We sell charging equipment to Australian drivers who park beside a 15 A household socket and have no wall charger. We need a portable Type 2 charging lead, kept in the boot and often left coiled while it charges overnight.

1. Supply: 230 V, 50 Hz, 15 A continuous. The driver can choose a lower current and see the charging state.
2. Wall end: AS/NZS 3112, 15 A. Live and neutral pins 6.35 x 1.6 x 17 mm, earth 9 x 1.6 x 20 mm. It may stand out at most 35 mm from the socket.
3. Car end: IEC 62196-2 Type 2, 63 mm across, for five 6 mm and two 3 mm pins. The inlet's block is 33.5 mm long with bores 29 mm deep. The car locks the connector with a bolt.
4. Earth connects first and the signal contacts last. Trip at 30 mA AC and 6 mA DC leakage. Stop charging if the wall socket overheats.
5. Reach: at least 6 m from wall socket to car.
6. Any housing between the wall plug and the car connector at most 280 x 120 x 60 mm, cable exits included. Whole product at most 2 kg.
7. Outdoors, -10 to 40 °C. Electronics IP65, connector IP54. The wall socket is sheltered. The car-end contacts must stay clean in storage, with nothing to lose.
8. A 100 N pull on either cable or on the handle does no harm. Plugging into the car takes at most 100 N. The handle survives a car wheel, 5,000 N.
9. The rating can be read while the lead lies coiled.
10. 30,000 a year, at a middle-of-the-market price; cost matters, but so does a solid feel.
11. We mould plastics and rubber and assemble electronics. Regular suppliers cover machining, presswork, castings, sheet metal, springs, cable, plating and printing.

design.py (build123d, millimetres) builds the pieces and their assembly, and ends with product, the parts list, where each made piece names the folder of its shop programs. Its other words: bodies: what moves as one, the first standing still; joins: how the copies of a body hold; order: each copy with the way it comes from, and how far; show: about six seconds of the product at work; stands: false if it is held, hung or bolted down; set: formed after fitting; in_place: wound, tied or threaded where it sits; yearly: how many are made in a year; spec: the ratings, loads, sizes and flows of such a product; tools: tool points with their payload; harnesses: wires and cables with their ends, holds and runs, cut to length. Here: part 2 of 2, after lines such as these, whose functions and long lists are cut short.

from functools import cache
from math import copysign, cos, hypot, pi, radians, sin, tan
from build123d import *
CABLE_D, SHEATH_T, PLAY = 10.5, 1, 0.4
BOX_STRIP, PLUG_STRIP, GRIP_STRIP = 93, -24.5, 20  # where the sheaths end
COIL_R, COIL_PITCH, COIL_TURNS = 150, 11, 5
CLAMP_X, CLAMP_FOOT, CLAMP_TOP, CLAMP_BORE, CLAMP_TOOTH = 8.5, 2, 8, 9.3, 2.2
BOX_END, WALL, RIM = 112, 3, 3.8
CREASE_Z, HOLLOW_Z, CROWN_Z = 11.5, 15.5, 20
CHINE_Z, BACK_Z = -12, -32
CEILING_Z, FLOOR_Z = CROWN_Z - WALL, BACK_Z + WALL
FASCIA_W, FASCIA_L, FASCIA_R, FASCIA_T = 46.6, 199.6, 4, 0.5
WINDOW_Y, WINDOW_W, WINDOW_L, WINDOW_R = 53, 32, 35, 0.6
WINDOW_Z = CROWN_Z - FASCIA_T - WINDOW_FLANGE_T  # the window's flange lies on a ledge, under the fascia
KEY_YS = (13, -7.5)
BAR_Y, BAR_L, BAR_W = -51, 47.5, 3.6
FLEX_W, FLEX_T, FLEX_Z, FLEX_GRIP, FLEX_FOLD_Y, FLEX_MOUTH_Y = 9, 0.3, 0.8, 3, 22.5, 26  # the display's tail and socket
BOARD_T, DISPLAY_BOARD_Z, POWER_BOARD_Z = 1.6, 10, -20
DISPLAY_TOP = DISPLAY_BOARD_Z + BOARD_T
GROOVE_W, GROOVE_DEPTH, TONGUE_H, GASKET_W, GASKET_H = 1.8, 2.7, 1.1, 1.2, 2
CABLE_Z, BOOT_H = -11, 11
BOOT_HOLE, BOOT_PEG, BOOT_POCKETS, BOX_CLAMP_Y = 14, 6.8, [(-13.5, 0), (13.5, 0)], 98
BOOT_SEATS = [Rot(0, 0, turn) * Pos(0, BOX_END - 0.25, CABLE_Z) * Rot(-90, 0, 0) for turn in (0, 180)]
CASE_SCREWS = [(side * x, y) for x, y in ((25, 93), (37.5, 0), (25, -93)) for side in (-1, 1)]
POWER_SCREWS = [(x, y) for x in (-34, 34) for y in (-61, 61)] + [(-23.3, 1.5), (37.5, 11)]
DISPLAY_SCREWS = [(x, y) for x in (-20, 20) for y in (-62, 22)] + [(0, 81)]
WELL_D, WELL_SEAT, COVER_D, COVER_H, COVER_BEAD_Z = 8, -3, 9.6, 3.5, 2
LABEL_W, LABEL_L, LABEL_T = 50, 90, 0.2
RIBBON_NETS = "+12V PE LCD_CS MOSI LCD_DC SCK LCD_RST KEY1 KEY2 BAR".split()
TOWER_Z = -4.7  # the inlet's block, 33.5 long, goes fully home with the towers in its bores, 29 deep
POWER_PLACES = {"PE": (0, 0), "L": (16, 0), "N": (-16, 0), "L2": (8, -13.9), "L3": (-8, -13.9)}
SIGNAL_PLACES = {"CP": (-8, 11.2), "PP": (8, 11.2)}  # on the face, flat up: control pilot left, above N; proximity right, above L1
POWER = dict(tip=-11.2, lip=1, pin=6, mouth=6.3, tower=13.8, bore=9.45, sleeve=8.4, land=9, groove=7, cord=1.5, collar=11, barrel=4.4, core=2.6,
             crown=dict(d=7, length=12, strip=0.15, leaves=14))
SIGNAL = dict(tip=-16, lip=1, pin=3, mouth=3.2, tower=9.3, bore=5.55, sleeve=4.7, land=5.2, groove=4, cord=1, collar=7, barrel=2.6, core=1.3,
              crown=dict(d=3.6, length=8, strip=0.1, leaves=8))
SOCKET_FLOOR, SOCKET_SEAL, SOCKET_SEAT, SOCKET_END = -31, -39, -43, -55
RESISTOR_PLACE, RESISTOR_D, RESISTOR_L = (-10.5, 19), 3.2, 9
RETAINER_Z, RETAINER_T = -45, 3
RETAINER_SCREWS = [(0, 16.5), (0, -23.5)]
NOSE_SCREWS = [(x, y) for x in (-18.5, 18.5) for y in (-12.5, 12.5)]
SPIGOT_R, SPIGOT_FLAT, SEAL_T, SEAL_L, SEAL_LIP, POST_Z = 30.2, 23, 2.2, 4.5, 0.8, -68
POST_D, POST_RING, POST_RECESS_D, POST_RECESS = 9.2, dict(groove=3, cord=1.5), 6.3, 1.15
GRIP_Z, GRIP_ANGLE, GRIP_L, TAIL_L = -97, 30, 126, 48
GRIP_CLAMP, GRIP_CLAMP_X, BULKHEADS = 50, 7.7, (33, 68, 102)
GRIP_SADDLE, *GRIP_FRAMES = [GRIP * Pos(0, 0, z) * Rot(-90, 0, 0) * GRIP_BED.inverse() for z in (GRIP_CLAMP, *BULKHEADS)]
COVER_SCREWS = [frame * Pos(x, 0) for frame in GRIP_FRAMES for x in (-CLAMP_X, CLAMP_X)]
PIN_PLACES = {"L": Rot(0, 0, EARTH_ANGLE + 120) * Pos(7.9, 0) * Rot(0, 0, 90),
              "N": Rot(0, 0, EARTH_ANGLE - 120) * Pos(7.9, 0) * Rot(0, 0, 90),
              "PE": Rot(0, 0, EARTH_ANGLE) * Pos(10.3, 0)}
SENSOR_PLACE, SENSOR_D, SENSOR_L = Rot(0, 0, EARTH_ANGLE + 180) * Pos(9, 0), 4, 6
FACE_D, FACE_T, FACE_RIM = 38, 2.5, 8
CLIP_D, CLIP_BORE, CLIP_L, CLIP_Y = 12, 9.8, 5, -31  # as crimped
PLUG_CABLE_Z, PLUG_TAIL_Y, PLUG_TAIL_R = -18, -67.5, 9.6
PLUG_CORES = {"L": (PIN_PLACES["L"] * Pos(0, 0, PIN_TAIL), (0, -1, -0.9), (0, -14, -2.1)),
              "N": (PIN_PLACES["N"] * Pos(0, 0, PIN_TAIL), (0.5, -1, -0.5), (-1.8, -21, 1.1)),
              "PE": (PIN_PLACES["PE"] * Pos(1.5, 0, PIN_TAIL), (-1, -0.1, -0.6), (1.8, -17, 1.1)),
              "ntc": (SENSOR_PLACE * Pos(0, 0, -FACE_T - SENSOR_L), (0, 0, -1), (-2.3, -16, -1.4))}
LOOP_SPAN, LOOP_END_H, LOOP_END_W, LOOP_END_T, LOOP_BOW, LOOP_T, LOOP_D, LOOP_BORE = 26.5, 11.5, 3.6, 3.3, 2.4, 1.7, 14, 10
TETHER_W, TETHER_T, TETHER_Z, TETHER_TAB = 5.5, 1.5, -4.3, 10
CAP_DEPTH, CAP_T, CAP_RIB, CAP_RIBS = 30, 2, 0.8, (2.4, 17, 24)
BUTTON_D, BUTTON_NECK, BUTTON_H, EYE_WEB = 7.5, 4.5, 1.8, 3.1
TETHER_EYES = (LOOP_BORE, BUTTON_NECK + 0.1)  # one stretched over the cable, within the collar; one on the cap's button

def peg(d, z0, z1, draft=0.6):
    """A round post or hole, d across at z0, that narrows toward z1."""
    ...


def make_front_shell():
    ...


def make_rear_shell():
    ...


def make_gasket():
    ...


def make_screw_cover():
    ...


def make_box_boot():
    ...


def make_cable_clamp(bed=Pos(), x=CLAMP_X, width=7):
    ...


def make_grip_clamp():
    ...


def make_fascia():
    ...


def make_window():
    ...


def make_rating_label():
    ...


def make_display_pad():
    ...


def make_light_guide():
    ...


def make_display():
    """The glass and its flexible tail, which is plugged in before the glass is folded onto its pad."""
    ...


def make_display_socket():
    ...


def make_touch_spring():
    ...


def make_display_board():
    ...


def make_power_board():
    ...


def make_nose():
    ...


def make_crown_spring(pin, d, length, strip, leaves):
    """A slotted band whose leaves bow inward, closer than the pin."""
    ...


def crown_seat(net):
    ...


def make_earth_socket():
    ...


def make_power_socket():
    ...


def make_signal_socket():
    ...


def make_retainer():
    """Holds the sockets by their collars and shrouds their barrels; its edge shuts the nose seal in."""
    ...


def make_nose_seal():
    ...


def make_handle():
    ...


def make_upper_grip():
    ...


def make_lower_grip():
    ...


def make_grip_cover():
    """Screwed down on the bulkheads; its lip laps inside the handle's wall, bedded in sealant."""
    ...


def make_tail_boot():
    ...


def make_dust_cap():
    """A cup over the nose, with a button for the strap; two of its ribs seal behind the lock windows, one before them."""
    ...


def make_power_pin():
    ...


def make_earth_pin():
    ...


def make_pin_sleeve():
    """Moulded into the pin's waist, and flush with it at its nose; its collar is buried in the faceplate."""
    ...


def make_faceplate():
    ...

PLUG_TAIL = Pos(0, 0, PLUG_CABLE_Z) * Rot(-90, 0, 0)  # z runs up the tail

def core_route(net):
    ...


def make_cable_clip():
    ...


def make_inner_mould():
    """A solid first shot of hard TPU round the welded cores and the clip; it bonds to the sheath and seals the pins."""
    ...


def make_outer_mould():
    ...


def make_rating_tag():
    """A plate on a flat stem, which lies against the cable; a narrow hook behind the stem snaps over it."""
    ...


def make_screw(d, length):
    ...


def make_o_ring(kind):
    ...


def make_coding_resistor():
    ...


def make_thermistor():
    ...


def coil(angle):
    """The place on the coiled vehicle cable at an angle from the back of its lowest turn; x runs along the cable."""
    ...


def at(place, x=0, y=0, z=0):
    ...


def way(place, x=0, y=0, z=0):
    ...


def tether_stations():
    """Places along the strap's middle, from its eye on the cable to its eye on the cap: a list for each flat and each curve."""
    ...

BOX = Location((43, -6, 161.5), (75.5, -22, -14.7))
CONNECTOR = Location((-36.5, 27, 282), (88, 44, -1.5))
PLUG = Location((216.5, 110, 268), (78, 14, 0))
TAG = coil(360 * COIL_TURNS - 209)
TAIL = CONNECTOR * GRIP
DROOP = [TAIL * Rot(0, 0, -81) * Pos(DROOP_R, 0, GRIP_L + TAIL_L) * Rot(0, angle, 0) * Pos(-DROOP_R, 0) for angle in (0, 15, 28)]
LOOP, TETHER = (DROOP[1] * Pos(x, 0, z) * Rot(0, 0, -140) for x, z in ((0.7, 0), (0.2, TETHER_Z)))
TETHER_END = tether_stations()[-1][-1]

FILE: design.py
CAP = TETHER * TETHER_END * Pos(0, 0, TETHER_T / 2 + CAP_T) * Rot(0, 0, -42)
CLAMPS = [BOX * Pos(0, BOX_CLAMP_Y, CABLE_Z), BOX * Pos(0, -BOX_CLAMP_Y, CABLE_Z), CONNECTOR * GRIP_SADDLE]
CLAMP_SCREWS = [place * Pos(side * x, 0, CLAMP_TOP) for place, x in zip(CLAMPS, (CLAMP_X, CLAMP_X, GRIP_CLAMP_X)) for side in (-1, 1)]
FLIP = Rot(180, 0, 0)
SUPPLY_WAY = [(202, 104, 114), (186, 120, 56), (146, 149, 26), (111, 183, 60), (112, 186, 100), (127, 170, 165), (144, 125, 255), (116, 74, 299)]
COIL_WAY_IN = [(-9, -42, 8), (-24, -64, 6), (-15, -113, 6), (50, -118, 6), (128, 0, 6), (78, 110, 5.8)]
COIL_WAY_OUT = [(-105, 162, 57), (-180, 166, 62), (-225, 193, 107)]


def lay(start, heading, points, finish, arrival):
    """Tangent arcs, two from each point to the next."""
    points, arcs = [Vector(p) for p in (start, *points, finish)], []
    legs = [b - a for a, b in zip(points, points[1:])]
    ways = [Vector(w).normalized() for w in (heading, *[a / a.dot(a) + b / b.dot(b) for a, b in zip(legs, legs[1:])], arrival)]
    for point, leg, a, b in zip(points, legs, ways, ways[1:]):
        reach = leg.dot(leg) / (leg.dot(a + b) + hypot(leg.dot(a + b), (a - b).length * leg.length))
        first = Edge.make_tangent_arc(point, a, point + (leg + (a - b) * reach) / 2)
        arcs += [first, Edge.make_tangent_arc(first @ 1, first % 1, point + leg)]
    return arcs


def supply_route():
    plug = Edge.make_line(at(PLUG, 0, PLUG_STRIP, PLUG_CABLE_Z), at(PLUG, 0, PLUG_TAIL_Y - 1, PLUG_CABLE_Z))
    box = Edge.make_line(at(BOX, 0, BOX_END + BOOT_H, CABLE_Z), at(BOX, 0, BOX_STRIP, CABLE_Z))
    return [plug, *lay(plug @ 1, plug % 1, SUPPLY_WAY, box @ 0, box % 0), box]


def vehicle_route():
    box = Edge.make_line(at(BOX, 0, -BOX_STRIP, CABLE_Z), at(BOX, 0, -BOX_END - BOOT_H, CABLE_Z))
    droop = Edge.make_three_point_arc(*map(at, reversed(DROOP)))
    grip = Edge.make_line(droop @ 1, at(TAIL, z=GRIP_STRIP))
    first, *turns, last = [at(coil(angle)) for angle in range(0, 360 * COIL_TURNS + 1, 90)]
    along = (-2 * pi * COIL_R, 0, COIL_PITCH)
    return [box, *lay(box @ 1, box % 1, COIL_WAY_IN, first, along), *lay(first, along, turns, last, along),
            *lay(last, along, COIL_WAY_OUT, droop @ 0, droop % 0), droop, grip]


def bowed(span, end, middle, radius):
    """The collar from the side: straight ends, bowed above and below."""
    with BuildSketch() as s:
        with BuildLine():
            for side in (-1, 1):
                ThreePointArc((-span / 2, side * end / 2), (0, side * middle / 2), (span / 2, side * end / 2))
                Line((side * span / 2, -end / 2), (side * span / 2, end / 2))
        make_face()
        fillet(s.vertices(), radius)
    return s.sketch


def make_tether_collar():
    """A bowed loop, open from the side. Both its bands grip the cable, and keep the strap's eye between them."""
    middle = LOOP_END_H + 2 * LOOP_BOW
    with BuildPart() as p:
        with BuildSketch(Plane.YZ):
            add(bowed(LOOP_SPAN, LOOP_END_H, middle, 1))
            add(bowed(LOOP_SPAN - 2 * LOOP_END_T, LOOP_END_H - LOOP_T, middle - 2 * LOOP_T, 2), mode=Mode.SUBTRACT)
        extrude(amount=LOOP_D, both=True)
        with BuildSketch():
            Circle(LOOP_D / 2)
            for turn in (0, 180):
                Polygon((-LOOP_BORE / 2, 0), (LOOP_BORE / 2, 0), (LOOP_END_W / 2, LOOP_SPAN / 2 + 1), (-LOOP_END_W / 2, LOOP_SPAN / 2 + 1),
                        align=None, rotation=turn)
        extrude(amount=middle, both=True, mode=Mode.INTERSECT)
        add(peg(LOOP_BORE, -LOOP_END_H, LOOP_END_H, -0.6), mode=Mode.SUBTRACT)
    return p.part


def make_tether_strap():
    """Cut flat from rubber sheet with an eye at each end, and drawn as it hangs."""
    with BuildPart() as p:
        for stretch in tether_stations():
            with BuildSketch(*[Plane(place * Rot(0, 90, 0)) for place in stretch]):
                Rectangle(TETHER_T, TETHER_W)
            loft()
        for place, d in zip((Pos(), TETHER_END), TETHER_EYES):
            with Locations(place):
                Cylinder(d / 2 + EYE_WEB, TETHER_T)
                Cylinder(d / 2, 2 * TETHER_T, mode=Mode.SUBTRACT)
    return p.part


def make_cable(route):
    """The sheath of a charging cable; its cores are in the harness."""
    start = Plane(route[0] @ 0, z_dir=route[0] % 0)
    outer, inner = (Solid.sweep(Wire.make_circle(r, start), Wire(route)) for r in (CABLE_D / 2, CABLE_D / 2 - SHEATH_T))
    caps = [[solid.faces().filter_by(GeomType.PLANE).sort_by_distance(tip)[0] for solid in (outer, inner)] for tip in (route[0] @ 0, route[-1] @ 1)]
    skins = (outer.faces() + inner.faces()).filter_by(GeomType.PLANE, reverse=True)
    return Solid(Shell([*skins, *[Face(big.outer_wire(), [small.outer_wire()]) for big, small in caps]]))


if __name__ == "__main__":
    boot, clamp, cover, spring = make_box_boot(), make_cable_clamp(), make_screw_cover(), make_touch_spring()
    power_socket, signal_socket, power_pin = make_power_socket(), make_signal_socket(), make_power_pin()
    power_seal, signal_seal, post_seal = make_o_ring(POWER), make_o_ring(SIGNAL), make_o_ring(POST_RING)
    long_screw, short_screw = make_screw(2.9, 16), make_screw(2.9, 9.5)
    case_screw, display_screw, sleeve = make_screw(3.5, 13), make_screw(2.2, 6.5), make_pin_sleeve()
    power_crown, signal_crown = (make_crown_spring(kind["pin"], **kind["crown"]) for kind in (POWER, SIGNAL))
    assembly = Compound(children=[
        BOX * make_rear_shell(),  # Rear shell-1
        BOX * make_front_shell(),  # Front shell-1
        BOX * Pos(0, 0, -GROOVE_DEPTH) * make_gasket(),  # Gasket-1
        *[BOX * Pos(x, y, WELL_SEAT) * FLIP * case_screw for x, y in CASE_SCREWS],  # Case screw
        *[BOX * Pos(x, y, BACK_Z) * cover for x, y in CASE_SCREWS],  # Screw cover
        BOX * Pos(0, 0, BACK_Z + LABEL_T) * make_rating_label(),  # Rating label-1
        *[BOX * seat * boot for seat in BOOT_SEATS],  # Box boot
        *[place * clamp for place in CLAMPS[:2]],  # Cable clamp
        CLAMPS[2] * make_grip_clamp(),  # Grip clamp-1
        *[place * long_screw for place in CLAMP_SCREWS],  # Clamp screw
        BOX * Pos(0, 0, POWER_BOARD_Z) * make_power_board(),  # Power board-1
        *[BOX * Pos(x, y, POWER_BOARD_Z + BOARD_T) * short_screw for x, y in POWER_SCREWS],  # Power board screw
        BOX * Pos(0, 0, DISPLAY_BOARD_Z) * make_display_board(),  # Display board-1
        *[BOX * Pos(x, y, DISPLAY_BOARD_Z) * FLIP * display_screw for x, y in DISPLAY_SCREWS],  # Display board screw
        BOX * Pos(0, 0, DISPLAY_TOP) * make_display(),  # Display-1
        BOX * Pos(0, FLEX_MOUTH_Y, DISPLAY_TOP) * make_display_socket(),  # Display socket-1
        BOX * Pos(0, WINDOW_Y, DISPLAY_TOP) * make_display_pad(),  # Display pad-1
        *[BOX * Pos(0, y, DISPLAY_TOP) * spring for y in KEY_YS],  # Touch spring
        BOX * Pos(0, BAR_Y, CEILING_Z) * make_light_guide(),  # Light guide-1
        BOX * Pos(0, WINDOW_Y, WINDOW_Z) * make_window(),  # Window-1
        BOX * Pos(0, 0, CROWN_Z - FASCIA_T) * make_fascia(),  # Fascia-1
        CONNECTOR * make_nose(),  # Nose-1
        CONNECTOR * make_earth_socket(),  # Earth socket-1
        *[CONNECTOR * Pos(x, y) * power_socket for x, y in POWER_PLACES.values() if x],  # Power socket
        *[CONNECTOR * Pos(x, y) * signal_socket for x, y in SIGNAL_PLACES.values()],  # Signal socket
        *[CONNECTOR * crown_seat(net) * power_crown for net in POWER_PLACES],  # Power crown spring
        *[CONNECTOR * crown_seat(net) * signal_crown for net in SIGNAL_PLACES],  # Signal crown spring
        *[CONNECTOR * Pos(x, y, SOCKET_SEAL) * power_seal for x, y in POWER_PLACES.values()],  # Power O-ring
        *[CONNECTOR * Pos(x, y, SOCKET_SEAL) * signal_seal for x, y in SIGNAL_PLACES.values()],  # Signal O-ring
        CONNECTOR * make_retainer(),  # Retainer-1
        *[CONNECTOR * Pos(x, y, RETAINER_Z - RETAINER_T) * FLIP * short_screw for x, y in RETAINER_SCREWS],  # Retainer screw
        CONNECTOR * Pos(*RESISTOR_PLACE, RETAINER_Z - RETAINER_T) * make_coding_resistor(),  # Coding resistor-1
        CONNECTOR * make_nose_seal(),  # Nose seal-1
        CONNECTOR * make_handle(),  # Handle-1
        *[CONNECTOR * Pos(x, y, POST_Z + POST_RECESS / 2) * post_seal for x, y in NOSE_SCREWS],  # Post O-ring
        *[CONNECTOR * Pos(x, y, POST_Z + WALL) * long_screw for x, y in NOSE_SCREWS],  # Nose screw
        CONNECTOR * make_grip_cover(),  # Grip cover-1
        *[CONNECTOR * place * Pos(0, 0, CLAMP_TOP) * long_screw for place in COVER_SCREWS],  # Cover screw
        CONNECTOR * make_upper_grip(),  # Upper grip-1
        CONNECTOR * make_lower_grip(),  # Lower grip-1
        TAIL * make_tail_boot(),  # Tail boot-1
        CAP * make_dust_cap(),  # Dust cap-1
        TETHER * make_tether_strap(),  # Tether strap-1
        LOOP * make_tether_collar(),  # Tether collar-1
        PLUG * make_faceplate(),  # Faceplate-1
        *[PLUG * PIN_PLACES[net] * power_pin for net in ("L", "N")],  # Power pin
        *[PLUG * PIN_PLACES[net] * sleeve for net in ("L", "N")],  # Pin sleeve
        PLUG * PIN_PLACES["PE"] * make_earth_pin(),  # Earth pin-1
        PLUG * SENSOR_PLACE * Pos(0, 0, -FACE_T) * make_thermistor(),  # Thermistor-1
        PLUG * make_inner_mould(),  # Inner mould-1
        PLUG * PLUG_TAIL * Pos(0, 0, CLIP_Y) * make_cable_clip(),  # Cable clip-1
        PLUG * make_outer_mould(),  # Outer mould-1
        TAG * make_rating_tag(),  # Rating tag-1
        Pos() * make_cable(supply_route()),  # Supply cable-1
        Pos() * make_cable(vehicle_route()),  # Vehicle cable-1
    ])


def copies(name, last, first=1):
    return [f"{name}-{k}" for k in range(first, last + 1)]


def put(what, place, travel, **direction):
    return {"put": [what] if isinstance(what, str) else what, "from": way(place, **direction), "travel": travel}


WALL_PINS = {"L": "Power pin-1", "N": "Power pin-2", "PE": "Earth pin-1"}
SOCKETS = {"L": "Power socket-1", "N": "Power socket-2", "PE": "Earth socket-1", "CP": "Signal socket-1", "PP": "Signal socket-2"}
CORES = {"L": "brown", "N": "blue", "PE": "green-yellow"}
AMPS = {"L": 15, "N": 15, "PE": 0}


def end(on, by, after, place, spot, **out):
    return {"on": on, "by": by, "after": after, "at": at(place, *spot), "out": way(place, **out)}


def station(by, place, spot, **along):
    return {"by": by, "at": at(place, *spot), "along": way(place, **along)}


def core(net, start, finish, suffix=""):
    return [net + suffix, start, finish, f"2.5 mm2 {CORES[net]} flex", AMPS[net]]


def sheathed(start, route, finish):
    """The run of a cable's cores inside its sheath."""
    points = [list(edge @ (k / count)) for edge in route for count in [round(edge.length / 8)] for k in range(count)]
    return {"via": [start, round(sum(edge.length for edge in route)), *points[1:], finish],
            "dressed": True}  # the cores are limp, and the sheath gives them their way


def embedded(net):
    """The run of a core inside the plug's inner mould."""
    route = core_route(net)
    return {"via": [net, round(route.length + (1 if net == "PE" else 0.3)), *[list(at(PLUG, *(route @ (k / 8)))) for k in (3, 4)], "plug"], "dressed": True}


def barrel_end(net, contact):
    """A socket is crimped on once its core has been threaded through the handle."""
    spot = (*(POWER_PLACES | SIGNAL_PLACES)[net], SOCKET_END)
    return end("Retainer-1", "crimp", "Coding resistor-1", CONNECTOR, spot, z=-1) | {"drawn": contact, "fitted_in_place": True}


# At every anchorage the earth core has spare length, so that it is the last to come taut.
HARNESSES = [
    {"name": "Supply cores", "after": "Supply cable-1",
     "ends": {**{net: end(on, "lead" if net == "ntc" else "weld", "Supply cable-1", PLUG, core_route(net) @ 0, **dict(zip("xyz", core_route(net) % 0)))
                 for net, on in (WALL_PINS | {"ntc": "Thermistor-1"}).items()},
              "mains": {"board": "Power board-1", "ref": "J1"}, "earth": {"board": "Power board-1", "ref": "J1"},
              "sense": {"board": "Power board-1", "ref": "J3"}},
     "holds": {"plug": station("Supply cable-1", PLUG, (0, PLUG_STRIP - 1, PLUG_CABLE_Z), y=-1),
               "box": station("Supply cable-1", BOX, (0, BOX_STRIP + 1, CABLE_Z), y=-1)},
     "runs": [*map(embedded, PLUG_CORES), sheathed("plug", supply_route(), "box"),
              ["box", 22.3, "mains"], ["box", 29, "earth"], ["box", 36, "sense"]],
     "wires": [core("L", "L.1", "mains.3"), core("N", "N.1", "mains.2"), core("PE", "PE.1", "earth.1"),
               ["PLUG_NTC", "ntc.1", "sense.1", "0.5 mm2 white", 0.001], ["NTC_RETURN>PE", "ntc.2", "sense.2", "0.5 mm2 grey", 0.001]]},
    {"name": "Vehicle cores", "after": "Nose screw-1",
     "ends": {"mains": {"board": "Power board-1", "ref": "J2"}, "earth": {"board": "Power board-1", "ref": "J2"},
              "pilot": {"board": "Power board-1", "ref": "J4"}, **{net: barrel_end(net, contact) for net, contact in SOCKETS.items()},
              "coding": end("Coding resistor-1", "lead", "Coding resistor-1", CONNECTOR,
                            (*RESISTOR_PLACE, RETAINER_Z - RETAINER_T - RESISTOR_L), z=-1)},
     "holds": {"box": station("Vehicle cable-1", BOX, (0, -BOX_STRIP - 1, CABLE_Z), y=-1),
               "grip": station("Vehicle cable-1", TAIL, (0, 0, GRIP_STRIP + 1), z=-1)},
     "runs": [["mains", 22.3, "box"], ["earth", 29, "box"], ["pilot", 35, "box"], sheathed("box", vehicle_route(), "grip"),
              ["grip", 70, "PE"], ["grip", 67, "L"], ["grip", 67, "N"], ["grip", 68, "CP"], ["PE", 40, "coding"], ["coding", 36, "PP"]],
     "wires": [core("L", "mains.1", "L.1", "_OUT"), core("N", "mains.2", "N.1", "_OUT"), core("PE", "earth.3", "PE.1"),
               ["CP", "pilot.1", "CP.1", "0.5 mm2 white", 0.012],
               ["PE", "coding.1", "PE.1", "0.5 mm2 green-yellow", 0.005], ["PP", "coding.2", "PP.1", "0.5 mm2 red", 0.005]]},
    {"name": "Display lead", "after": "Gasket-1",
     "ends": {"power": {"board": "Power board-1", "ref": "J5"}, "display": {"board": "Display board-1", "ref": "J1"}},
     "runs": [["power", 135, "display"]],
     "wires": [[net, f"power.{k}", f"display.{k}", "AWG28 grey", 0.1] for k, net in enumerate(RIBBON_NETS, 1)]},
]

GREY, BLACK, SOFT_BLACK = "#6b6a7c plastic", "#222226 plastic", "black rubber"
CROWN_STRIP = {"material": "beryllium copper", "finish": "silver", "flexible": True}
MADE = {
    "Rear shell": ("PC V0", "#7d7c8e plastic"), "Front shell": ("PC V0", "#24242c plastic"),
    "Gasket": ("silicone", SOFT_BLACK), "Screw cover": ("silicone", "grey rubber"),
    "Rating label": ("PET", "light grey plastic"), "Box boot": ("TPU", SOFT_BLACK),
    "Cable clamp": ("PA6-GF30", BLACK), "Grip clamp": ("PA6-GF30", BLACK),
    "Power board": ("FR4", "green plastic"), "Display board": ("FR4", "black plastic"),
    "Display pad": ("foam", "black foam"), "Touch spring": ("stainless steel 304", "stainless steel"),
    "Light guide": ("PC", "#35e01e plastic"), "Window": ("PC", "#58585e clear"), "Fascia": ("PC", "#060608 plastic"),
    "Nose": ("PA6-GF30 V0", BLACK),
    "Earth socket": ("brass C260", "silver"), "Power socket": ("brass C260", "silver"), "Signal socket": ("brass C260", "silver"),
    "Retainer": ("PA6-GF30 V0", BLACK), "Nose seal": ("silicone", SOFT_BLACK),
    "Handle": ("PA6-GF30 V0", GREY), "Grip cover": ("PA6-GF30 V0", GREY),
    "Upper grip": ("TPU", SOFT_BLACK), "Lower grip": ("TPU", SOFT_BLACK), "Tail boot": ("TPU", GREY),
    "Dust cap": ("TPE", SOFT_BLACK), "Tether strap": ("rubber EPDM", SOFT_BLACK), "Tether collar": ("TPE", SOFT_BLACK),
    "Faceplate": ("PBT-GF30 V0", BLACK), "Power pin": ("brass C260", "nickel"), "Earth pin": ("brass C260", "nickel"),
    "Pin sleeve": ("PA6 V0", BLACK), "Inner mould": ("TPU", BLACK), "Outer mould": ("TPU", SOFT_BLACK),
    "Rating tag": ("PP", "white plastic"),
}

product = {
    "name": "Portable type 2 EV charger, 3.5 kW",
    "yearly": 30000,
    "pieces": {
        **{name: {"folder": name.lower().replace(" ", "_"), "material": material, "finish": finish} for name, (material, finish) in MADE.items()},
        "Cable clip": {"folder": "cable_clip", "material": "brass C260", "finish": "brass", "set": True},
        "Case screw": {"bought": "TAPPING 3.5x13", "finish": "stainless steel"},
        **{name: {"bought": "TAPPING 2.9x16", "finish": "stainless steel"} for name in ("Nose screw", "Cover screw", "Clamp screw")},
        "Retainer screw": {"bought": "TAPPING 2.9x9.5"},
        "Power board screw": {"bought": "TAPPING 2.9x9.5"},
        "Display board screw": {"bought": "TAPPING 2.2x6.5"},
        "Power O-ring": {"bought": "ORING 7x1.5", "material": "silicone"},
        "Signal O-ring": {"bought": "ORING 4x1", "material": "silicone"},
        "Post O-ring": {"bought": "ORING 3x1.5", "material": "silicone"},
        # Each cable is bought whole; its piece is the sheath, and its cores stand under the harnesses
        "Supply cable": {"bought": "charging cable 3x2.5 + 2x0.5 mm2, EN 50620, 450/750 V, 0.75 m", "material": "TPU", "finish": SOFT_BLACK},
        "Vehicle cable": {"bought": "charging cable 3x2.5 + 1x0.5 mm2, EN 50620, 450/750 V, 5.9 m", "material": "TPU", "finish": SOFT_BLACK},
        "Power crown spring": {"bought": "crown contact spring for 6 mm pin, silvered, 63 A", **CROWN_STRIP},
        "Signal crown spring": {"bought": "crown contact spring for 3 mm pin, silvered, 20 A", **CROWN_STRIP},
        "Display socket": {"bought": "FFC socket TE 84952-8, 8 ways, pitch 1", "material": "PA6-GF30", "finish": "white plastic"},
        "Display": {"bought": "colour TFT display 1.9 in, SPI, 3.3 V 0.1 W", "material": "glass", "finish": "#4a4a4e plastic", "grams": 7},
        "Coding resistor": {"bought": "sleeved resistor 680 ohm 1% 0.5 W with flying leads", "material": "ceramic", "finish": "blue plastic", "grams": 0.3},
        "Thermistor": {"bought": "NTC thermistor 10k in ceramic case 4 x 6", "material": "ceramic", "finish": "white plastic", "grams": 0.3},
    },
    "spec": {
        "mates": [["Nose-1", "type 2 female", at(CONNECTOR, z=TOWER_Z), way(CONNECTOR, z=1)],
                  ["Faceplate-1", "AS/NZS 3112 plug 15 A", at(PLUG), way(PLUG, z=1)]],
        "swap": {"pull": way(CONNECTOR, z=-1), "grip": "Handle-1", "release": "the car's locking bolt", "live": False, "tools": False},
        "volts": 230, "amps": 15, "hz": 50, "ka": 1.5, "bil_kv": 4, "watts": 3450, "cooling": "AN",
        "watts_lost": 31,  # 7 in the box, 24 along the cables
        "ip": 65,  # the box; the connector is IP54 and the wall plug is for a sheltered socket
        "grams": 1800,  # with 700 of cores
        "loads": [{"on": "Handle-1", "newtons": 100, "way": way(CONNECTOR, z=-1), "at": at(TAIL, z=GRIP_L / 2)}],
    },
    "stands": False,  # socket and inlet hold the two ends; the box hangs or lies between them
    "bodies": {"frame": []},
    "joins": [
        *[[cover, "Rear shell-1", "press"] for cover in copies("Screw cover", 6)],
        *[[boot, "Rear shell-1", "snap"] for boot in copies("Box boot", 2)],
        *[[spring, "Display board-1", "solder"] for spring in copies("Touch spring", 2)],
        ["Rating label-1", "Rear shell-1", "glue"], ["Fascia-1", "Front shell-1", "glue"],
        ["Light guide-1", "Front shell-1", "weld"], ["Window-1", "Front shell-1", "weld"],
        ["Display pad-1", "Display board-1", "glue"], ["Display-1", "Display pad-1", "glue"], ["Display socket-1", "Display board-1", "solder"],
        ["Coding resistor-1", "Retainer-1", "glue"],
        ["Lower grip-1", "Handle-1", "overmould"], ["Upper grip-1", "Grip cover-1", "glue"],  # a TPU grade that bonds to nylon
        ["Grip cover-1", "Handle-1", "glue"],  # polyurethane sealant, all round the seam
        *[[f"Pin sleeve-{k}", f"Power pin-{k}", "overmould"] for k in (1, 2)],
        *[["Faceplate-1", pin, "overmould"] for pin in (*WALL_PINS.values(), *copies("Pin sleeve", 2))],
        ["Thermistor-1", "Faceplate-1", "glue"], ["Cable clip-1", "Supply cable-1", "crimp"],
        *[["Inner mould-1", insert, "overmould"] for insert in ("Faceplate-1", "Cable clip-1", "Supply cable-1")],
        ["Outer mould-1", "Inner mould-1", "overmould"], ["Outer mould-1", "Supply cable-1", "overmould"],
        ["Cable clamp-1", "Supply cable-1", "clamp"], ["Cable clamp-2", "Vehicle cable-1", "clamp"], ["Grip clamp-1", "Vehicle cable-1", "clamp"],
        ["Rating tag-1", "Vehicle cable-1", "snap"],
        *[[ring, "Vehicle cable-1", "press"] for ring in ("Tether collar-1", "Tether strap-1")], ["Dust cap-1", "Tether strap-1", "snap"],
    ],
    "harnesses": HARNESSES,
    "order": [
        {"put": ["Rear shell-1"]},
        put("Box boot-1", BOX, 20, y=1), put("Box boot-2", BOX, 20, y=-1),
        put("Power board-1", BOX, 40, z=1), put(copies("Power board screw", len(POWER_SCREWS)), BOX, 40, z=1),
        {"group": "plug", "steps": [
            {"put": list(WALL_PINS.values())}, {"put": copies("Pin sleeve", 2), "in_place": "poured"},  # every shot of the plug is injected in place
            put("Faceplate-1", PLUG, 30, z=-1), put("Thermistor-1", PLUG, 15, z=-1)]},
        put("@plug", PLUG, 40, z=1), put("Cable clip-1", PLUG, 20, y=-1), {"put": ["Supply cable-1"], "in_place": "threaded"},
        put("Inner mould-1", PLUG, 30, z=-1), {"put": ["Outer mould-1"], "in_place": "poured"},
        {"group": "handle", "steps": [{"put": ["Handle-1"]}, {"put": ["Lower grip-1"], "in_place": "poured"}]},
        put("@handle", CONNECTOR, 40, z=1), put("Tail boot-1", TAIL, 30, y=1),
        {"group": "tether", "steps": [{"put": ["Tether strap-1"]}, put("Dust cap-1", CAP, 8, z=1), put("Tether collar-1", LOOP, 20, x=-1)]},
        put("@tether", LOOP, 20, z=1),
        {"put": ["Vehicle cable-1"], "in_place": "threaded"},  # through collar, boot and handle, which slide back while the cores are crimped
        {"group": "contacts", "steps": [
            {"put": ["Retainer-1"]}, put(["Earth socket-1", *copies("Power socket", 4), *copies("Signal socket", 2)], CONNECTOR, 20, z=1),
            put("Coding resistor-1", CONNECTOR, 20, z=-1),
            put([*copies("Power crown spring", 5), *copies("Signal crown spring", 2)], CONNECTOR, 20, z=1),
            put([*copies("Power O-ring", 5), *copies("Signal O-ring", 2)], CONNECTOR, 35, z=1),
            {"group": "nose", "steps": [{"put": ["Nose-1"]}, put(["Nose seal-1", *copies("Post O-ring", 4)], CONNECTOR, 35, z=-1)]},
            put("@nose", CONNECTOR, 60, z=1), put(copies("Retainer screw", 2), CONNECTOR, 30, z=-1)]},
        put("@contacts", CONNECTOR, 40, z=1), put(copies("Nose screw", 4), CONNECTOR, 80, z=1),
        put(copies("Cable clamp", 2), BOX, 30, z=1), put(copies("Clamp screw", 4), BOX, 30, z=1),
        put("Grip clamp-1", CONNECTOR, 30, y=1), put(copies("Clamp screw", 6, 5), CONNECTOR, 30, y=1),
        put("Grip cover-1", CONNECTOR, 40, y=1), put(copies("Cover screw", 6), CONNECTOR, 40, y=1), put("Upper grip-1", CONNECTOR, 40, y=1),
        put("Gasket-1", BOX, 20, z=1),
        {"group": "front", "steps": [
            {"put": ["Front shell-1"]}, put("Light guide-1", BOX, 25, z=-1), put("Window-1", BOX, 10, z=1), put("Fascia-1", BOX, 10, z=1),
            {"group": "display", "steps": [
                {"put": ["Display board-1"]}, put(["Display socket-1", "Display pad-1", *copies("Touch spring", 2)], BOX, 15, z=1),
                {"put": ["Display-1"], "path": [way(BOX, y=-FLEX_GRIP), way(BOX, z=15)]}]},
            put("@display", BOX, 25, z=-1), put(copies("Display board screw", 5), BOX, 25, z=-1)]},
        put("@front", BOX, 25, z=1),
        put(copies("Case screw", 6), BOX, 45, z=-1), put([*copies("Screw cover", 6), "Rating label-1"], BOX, 10, z=-1),
        put("Rating tag-1", TAG, 20, z=1),
    ],
    "show": [{"light": True, "seconds": 2}, {"light": False, "seconds": 1}, {"light": True, "seconds": 3}],
}
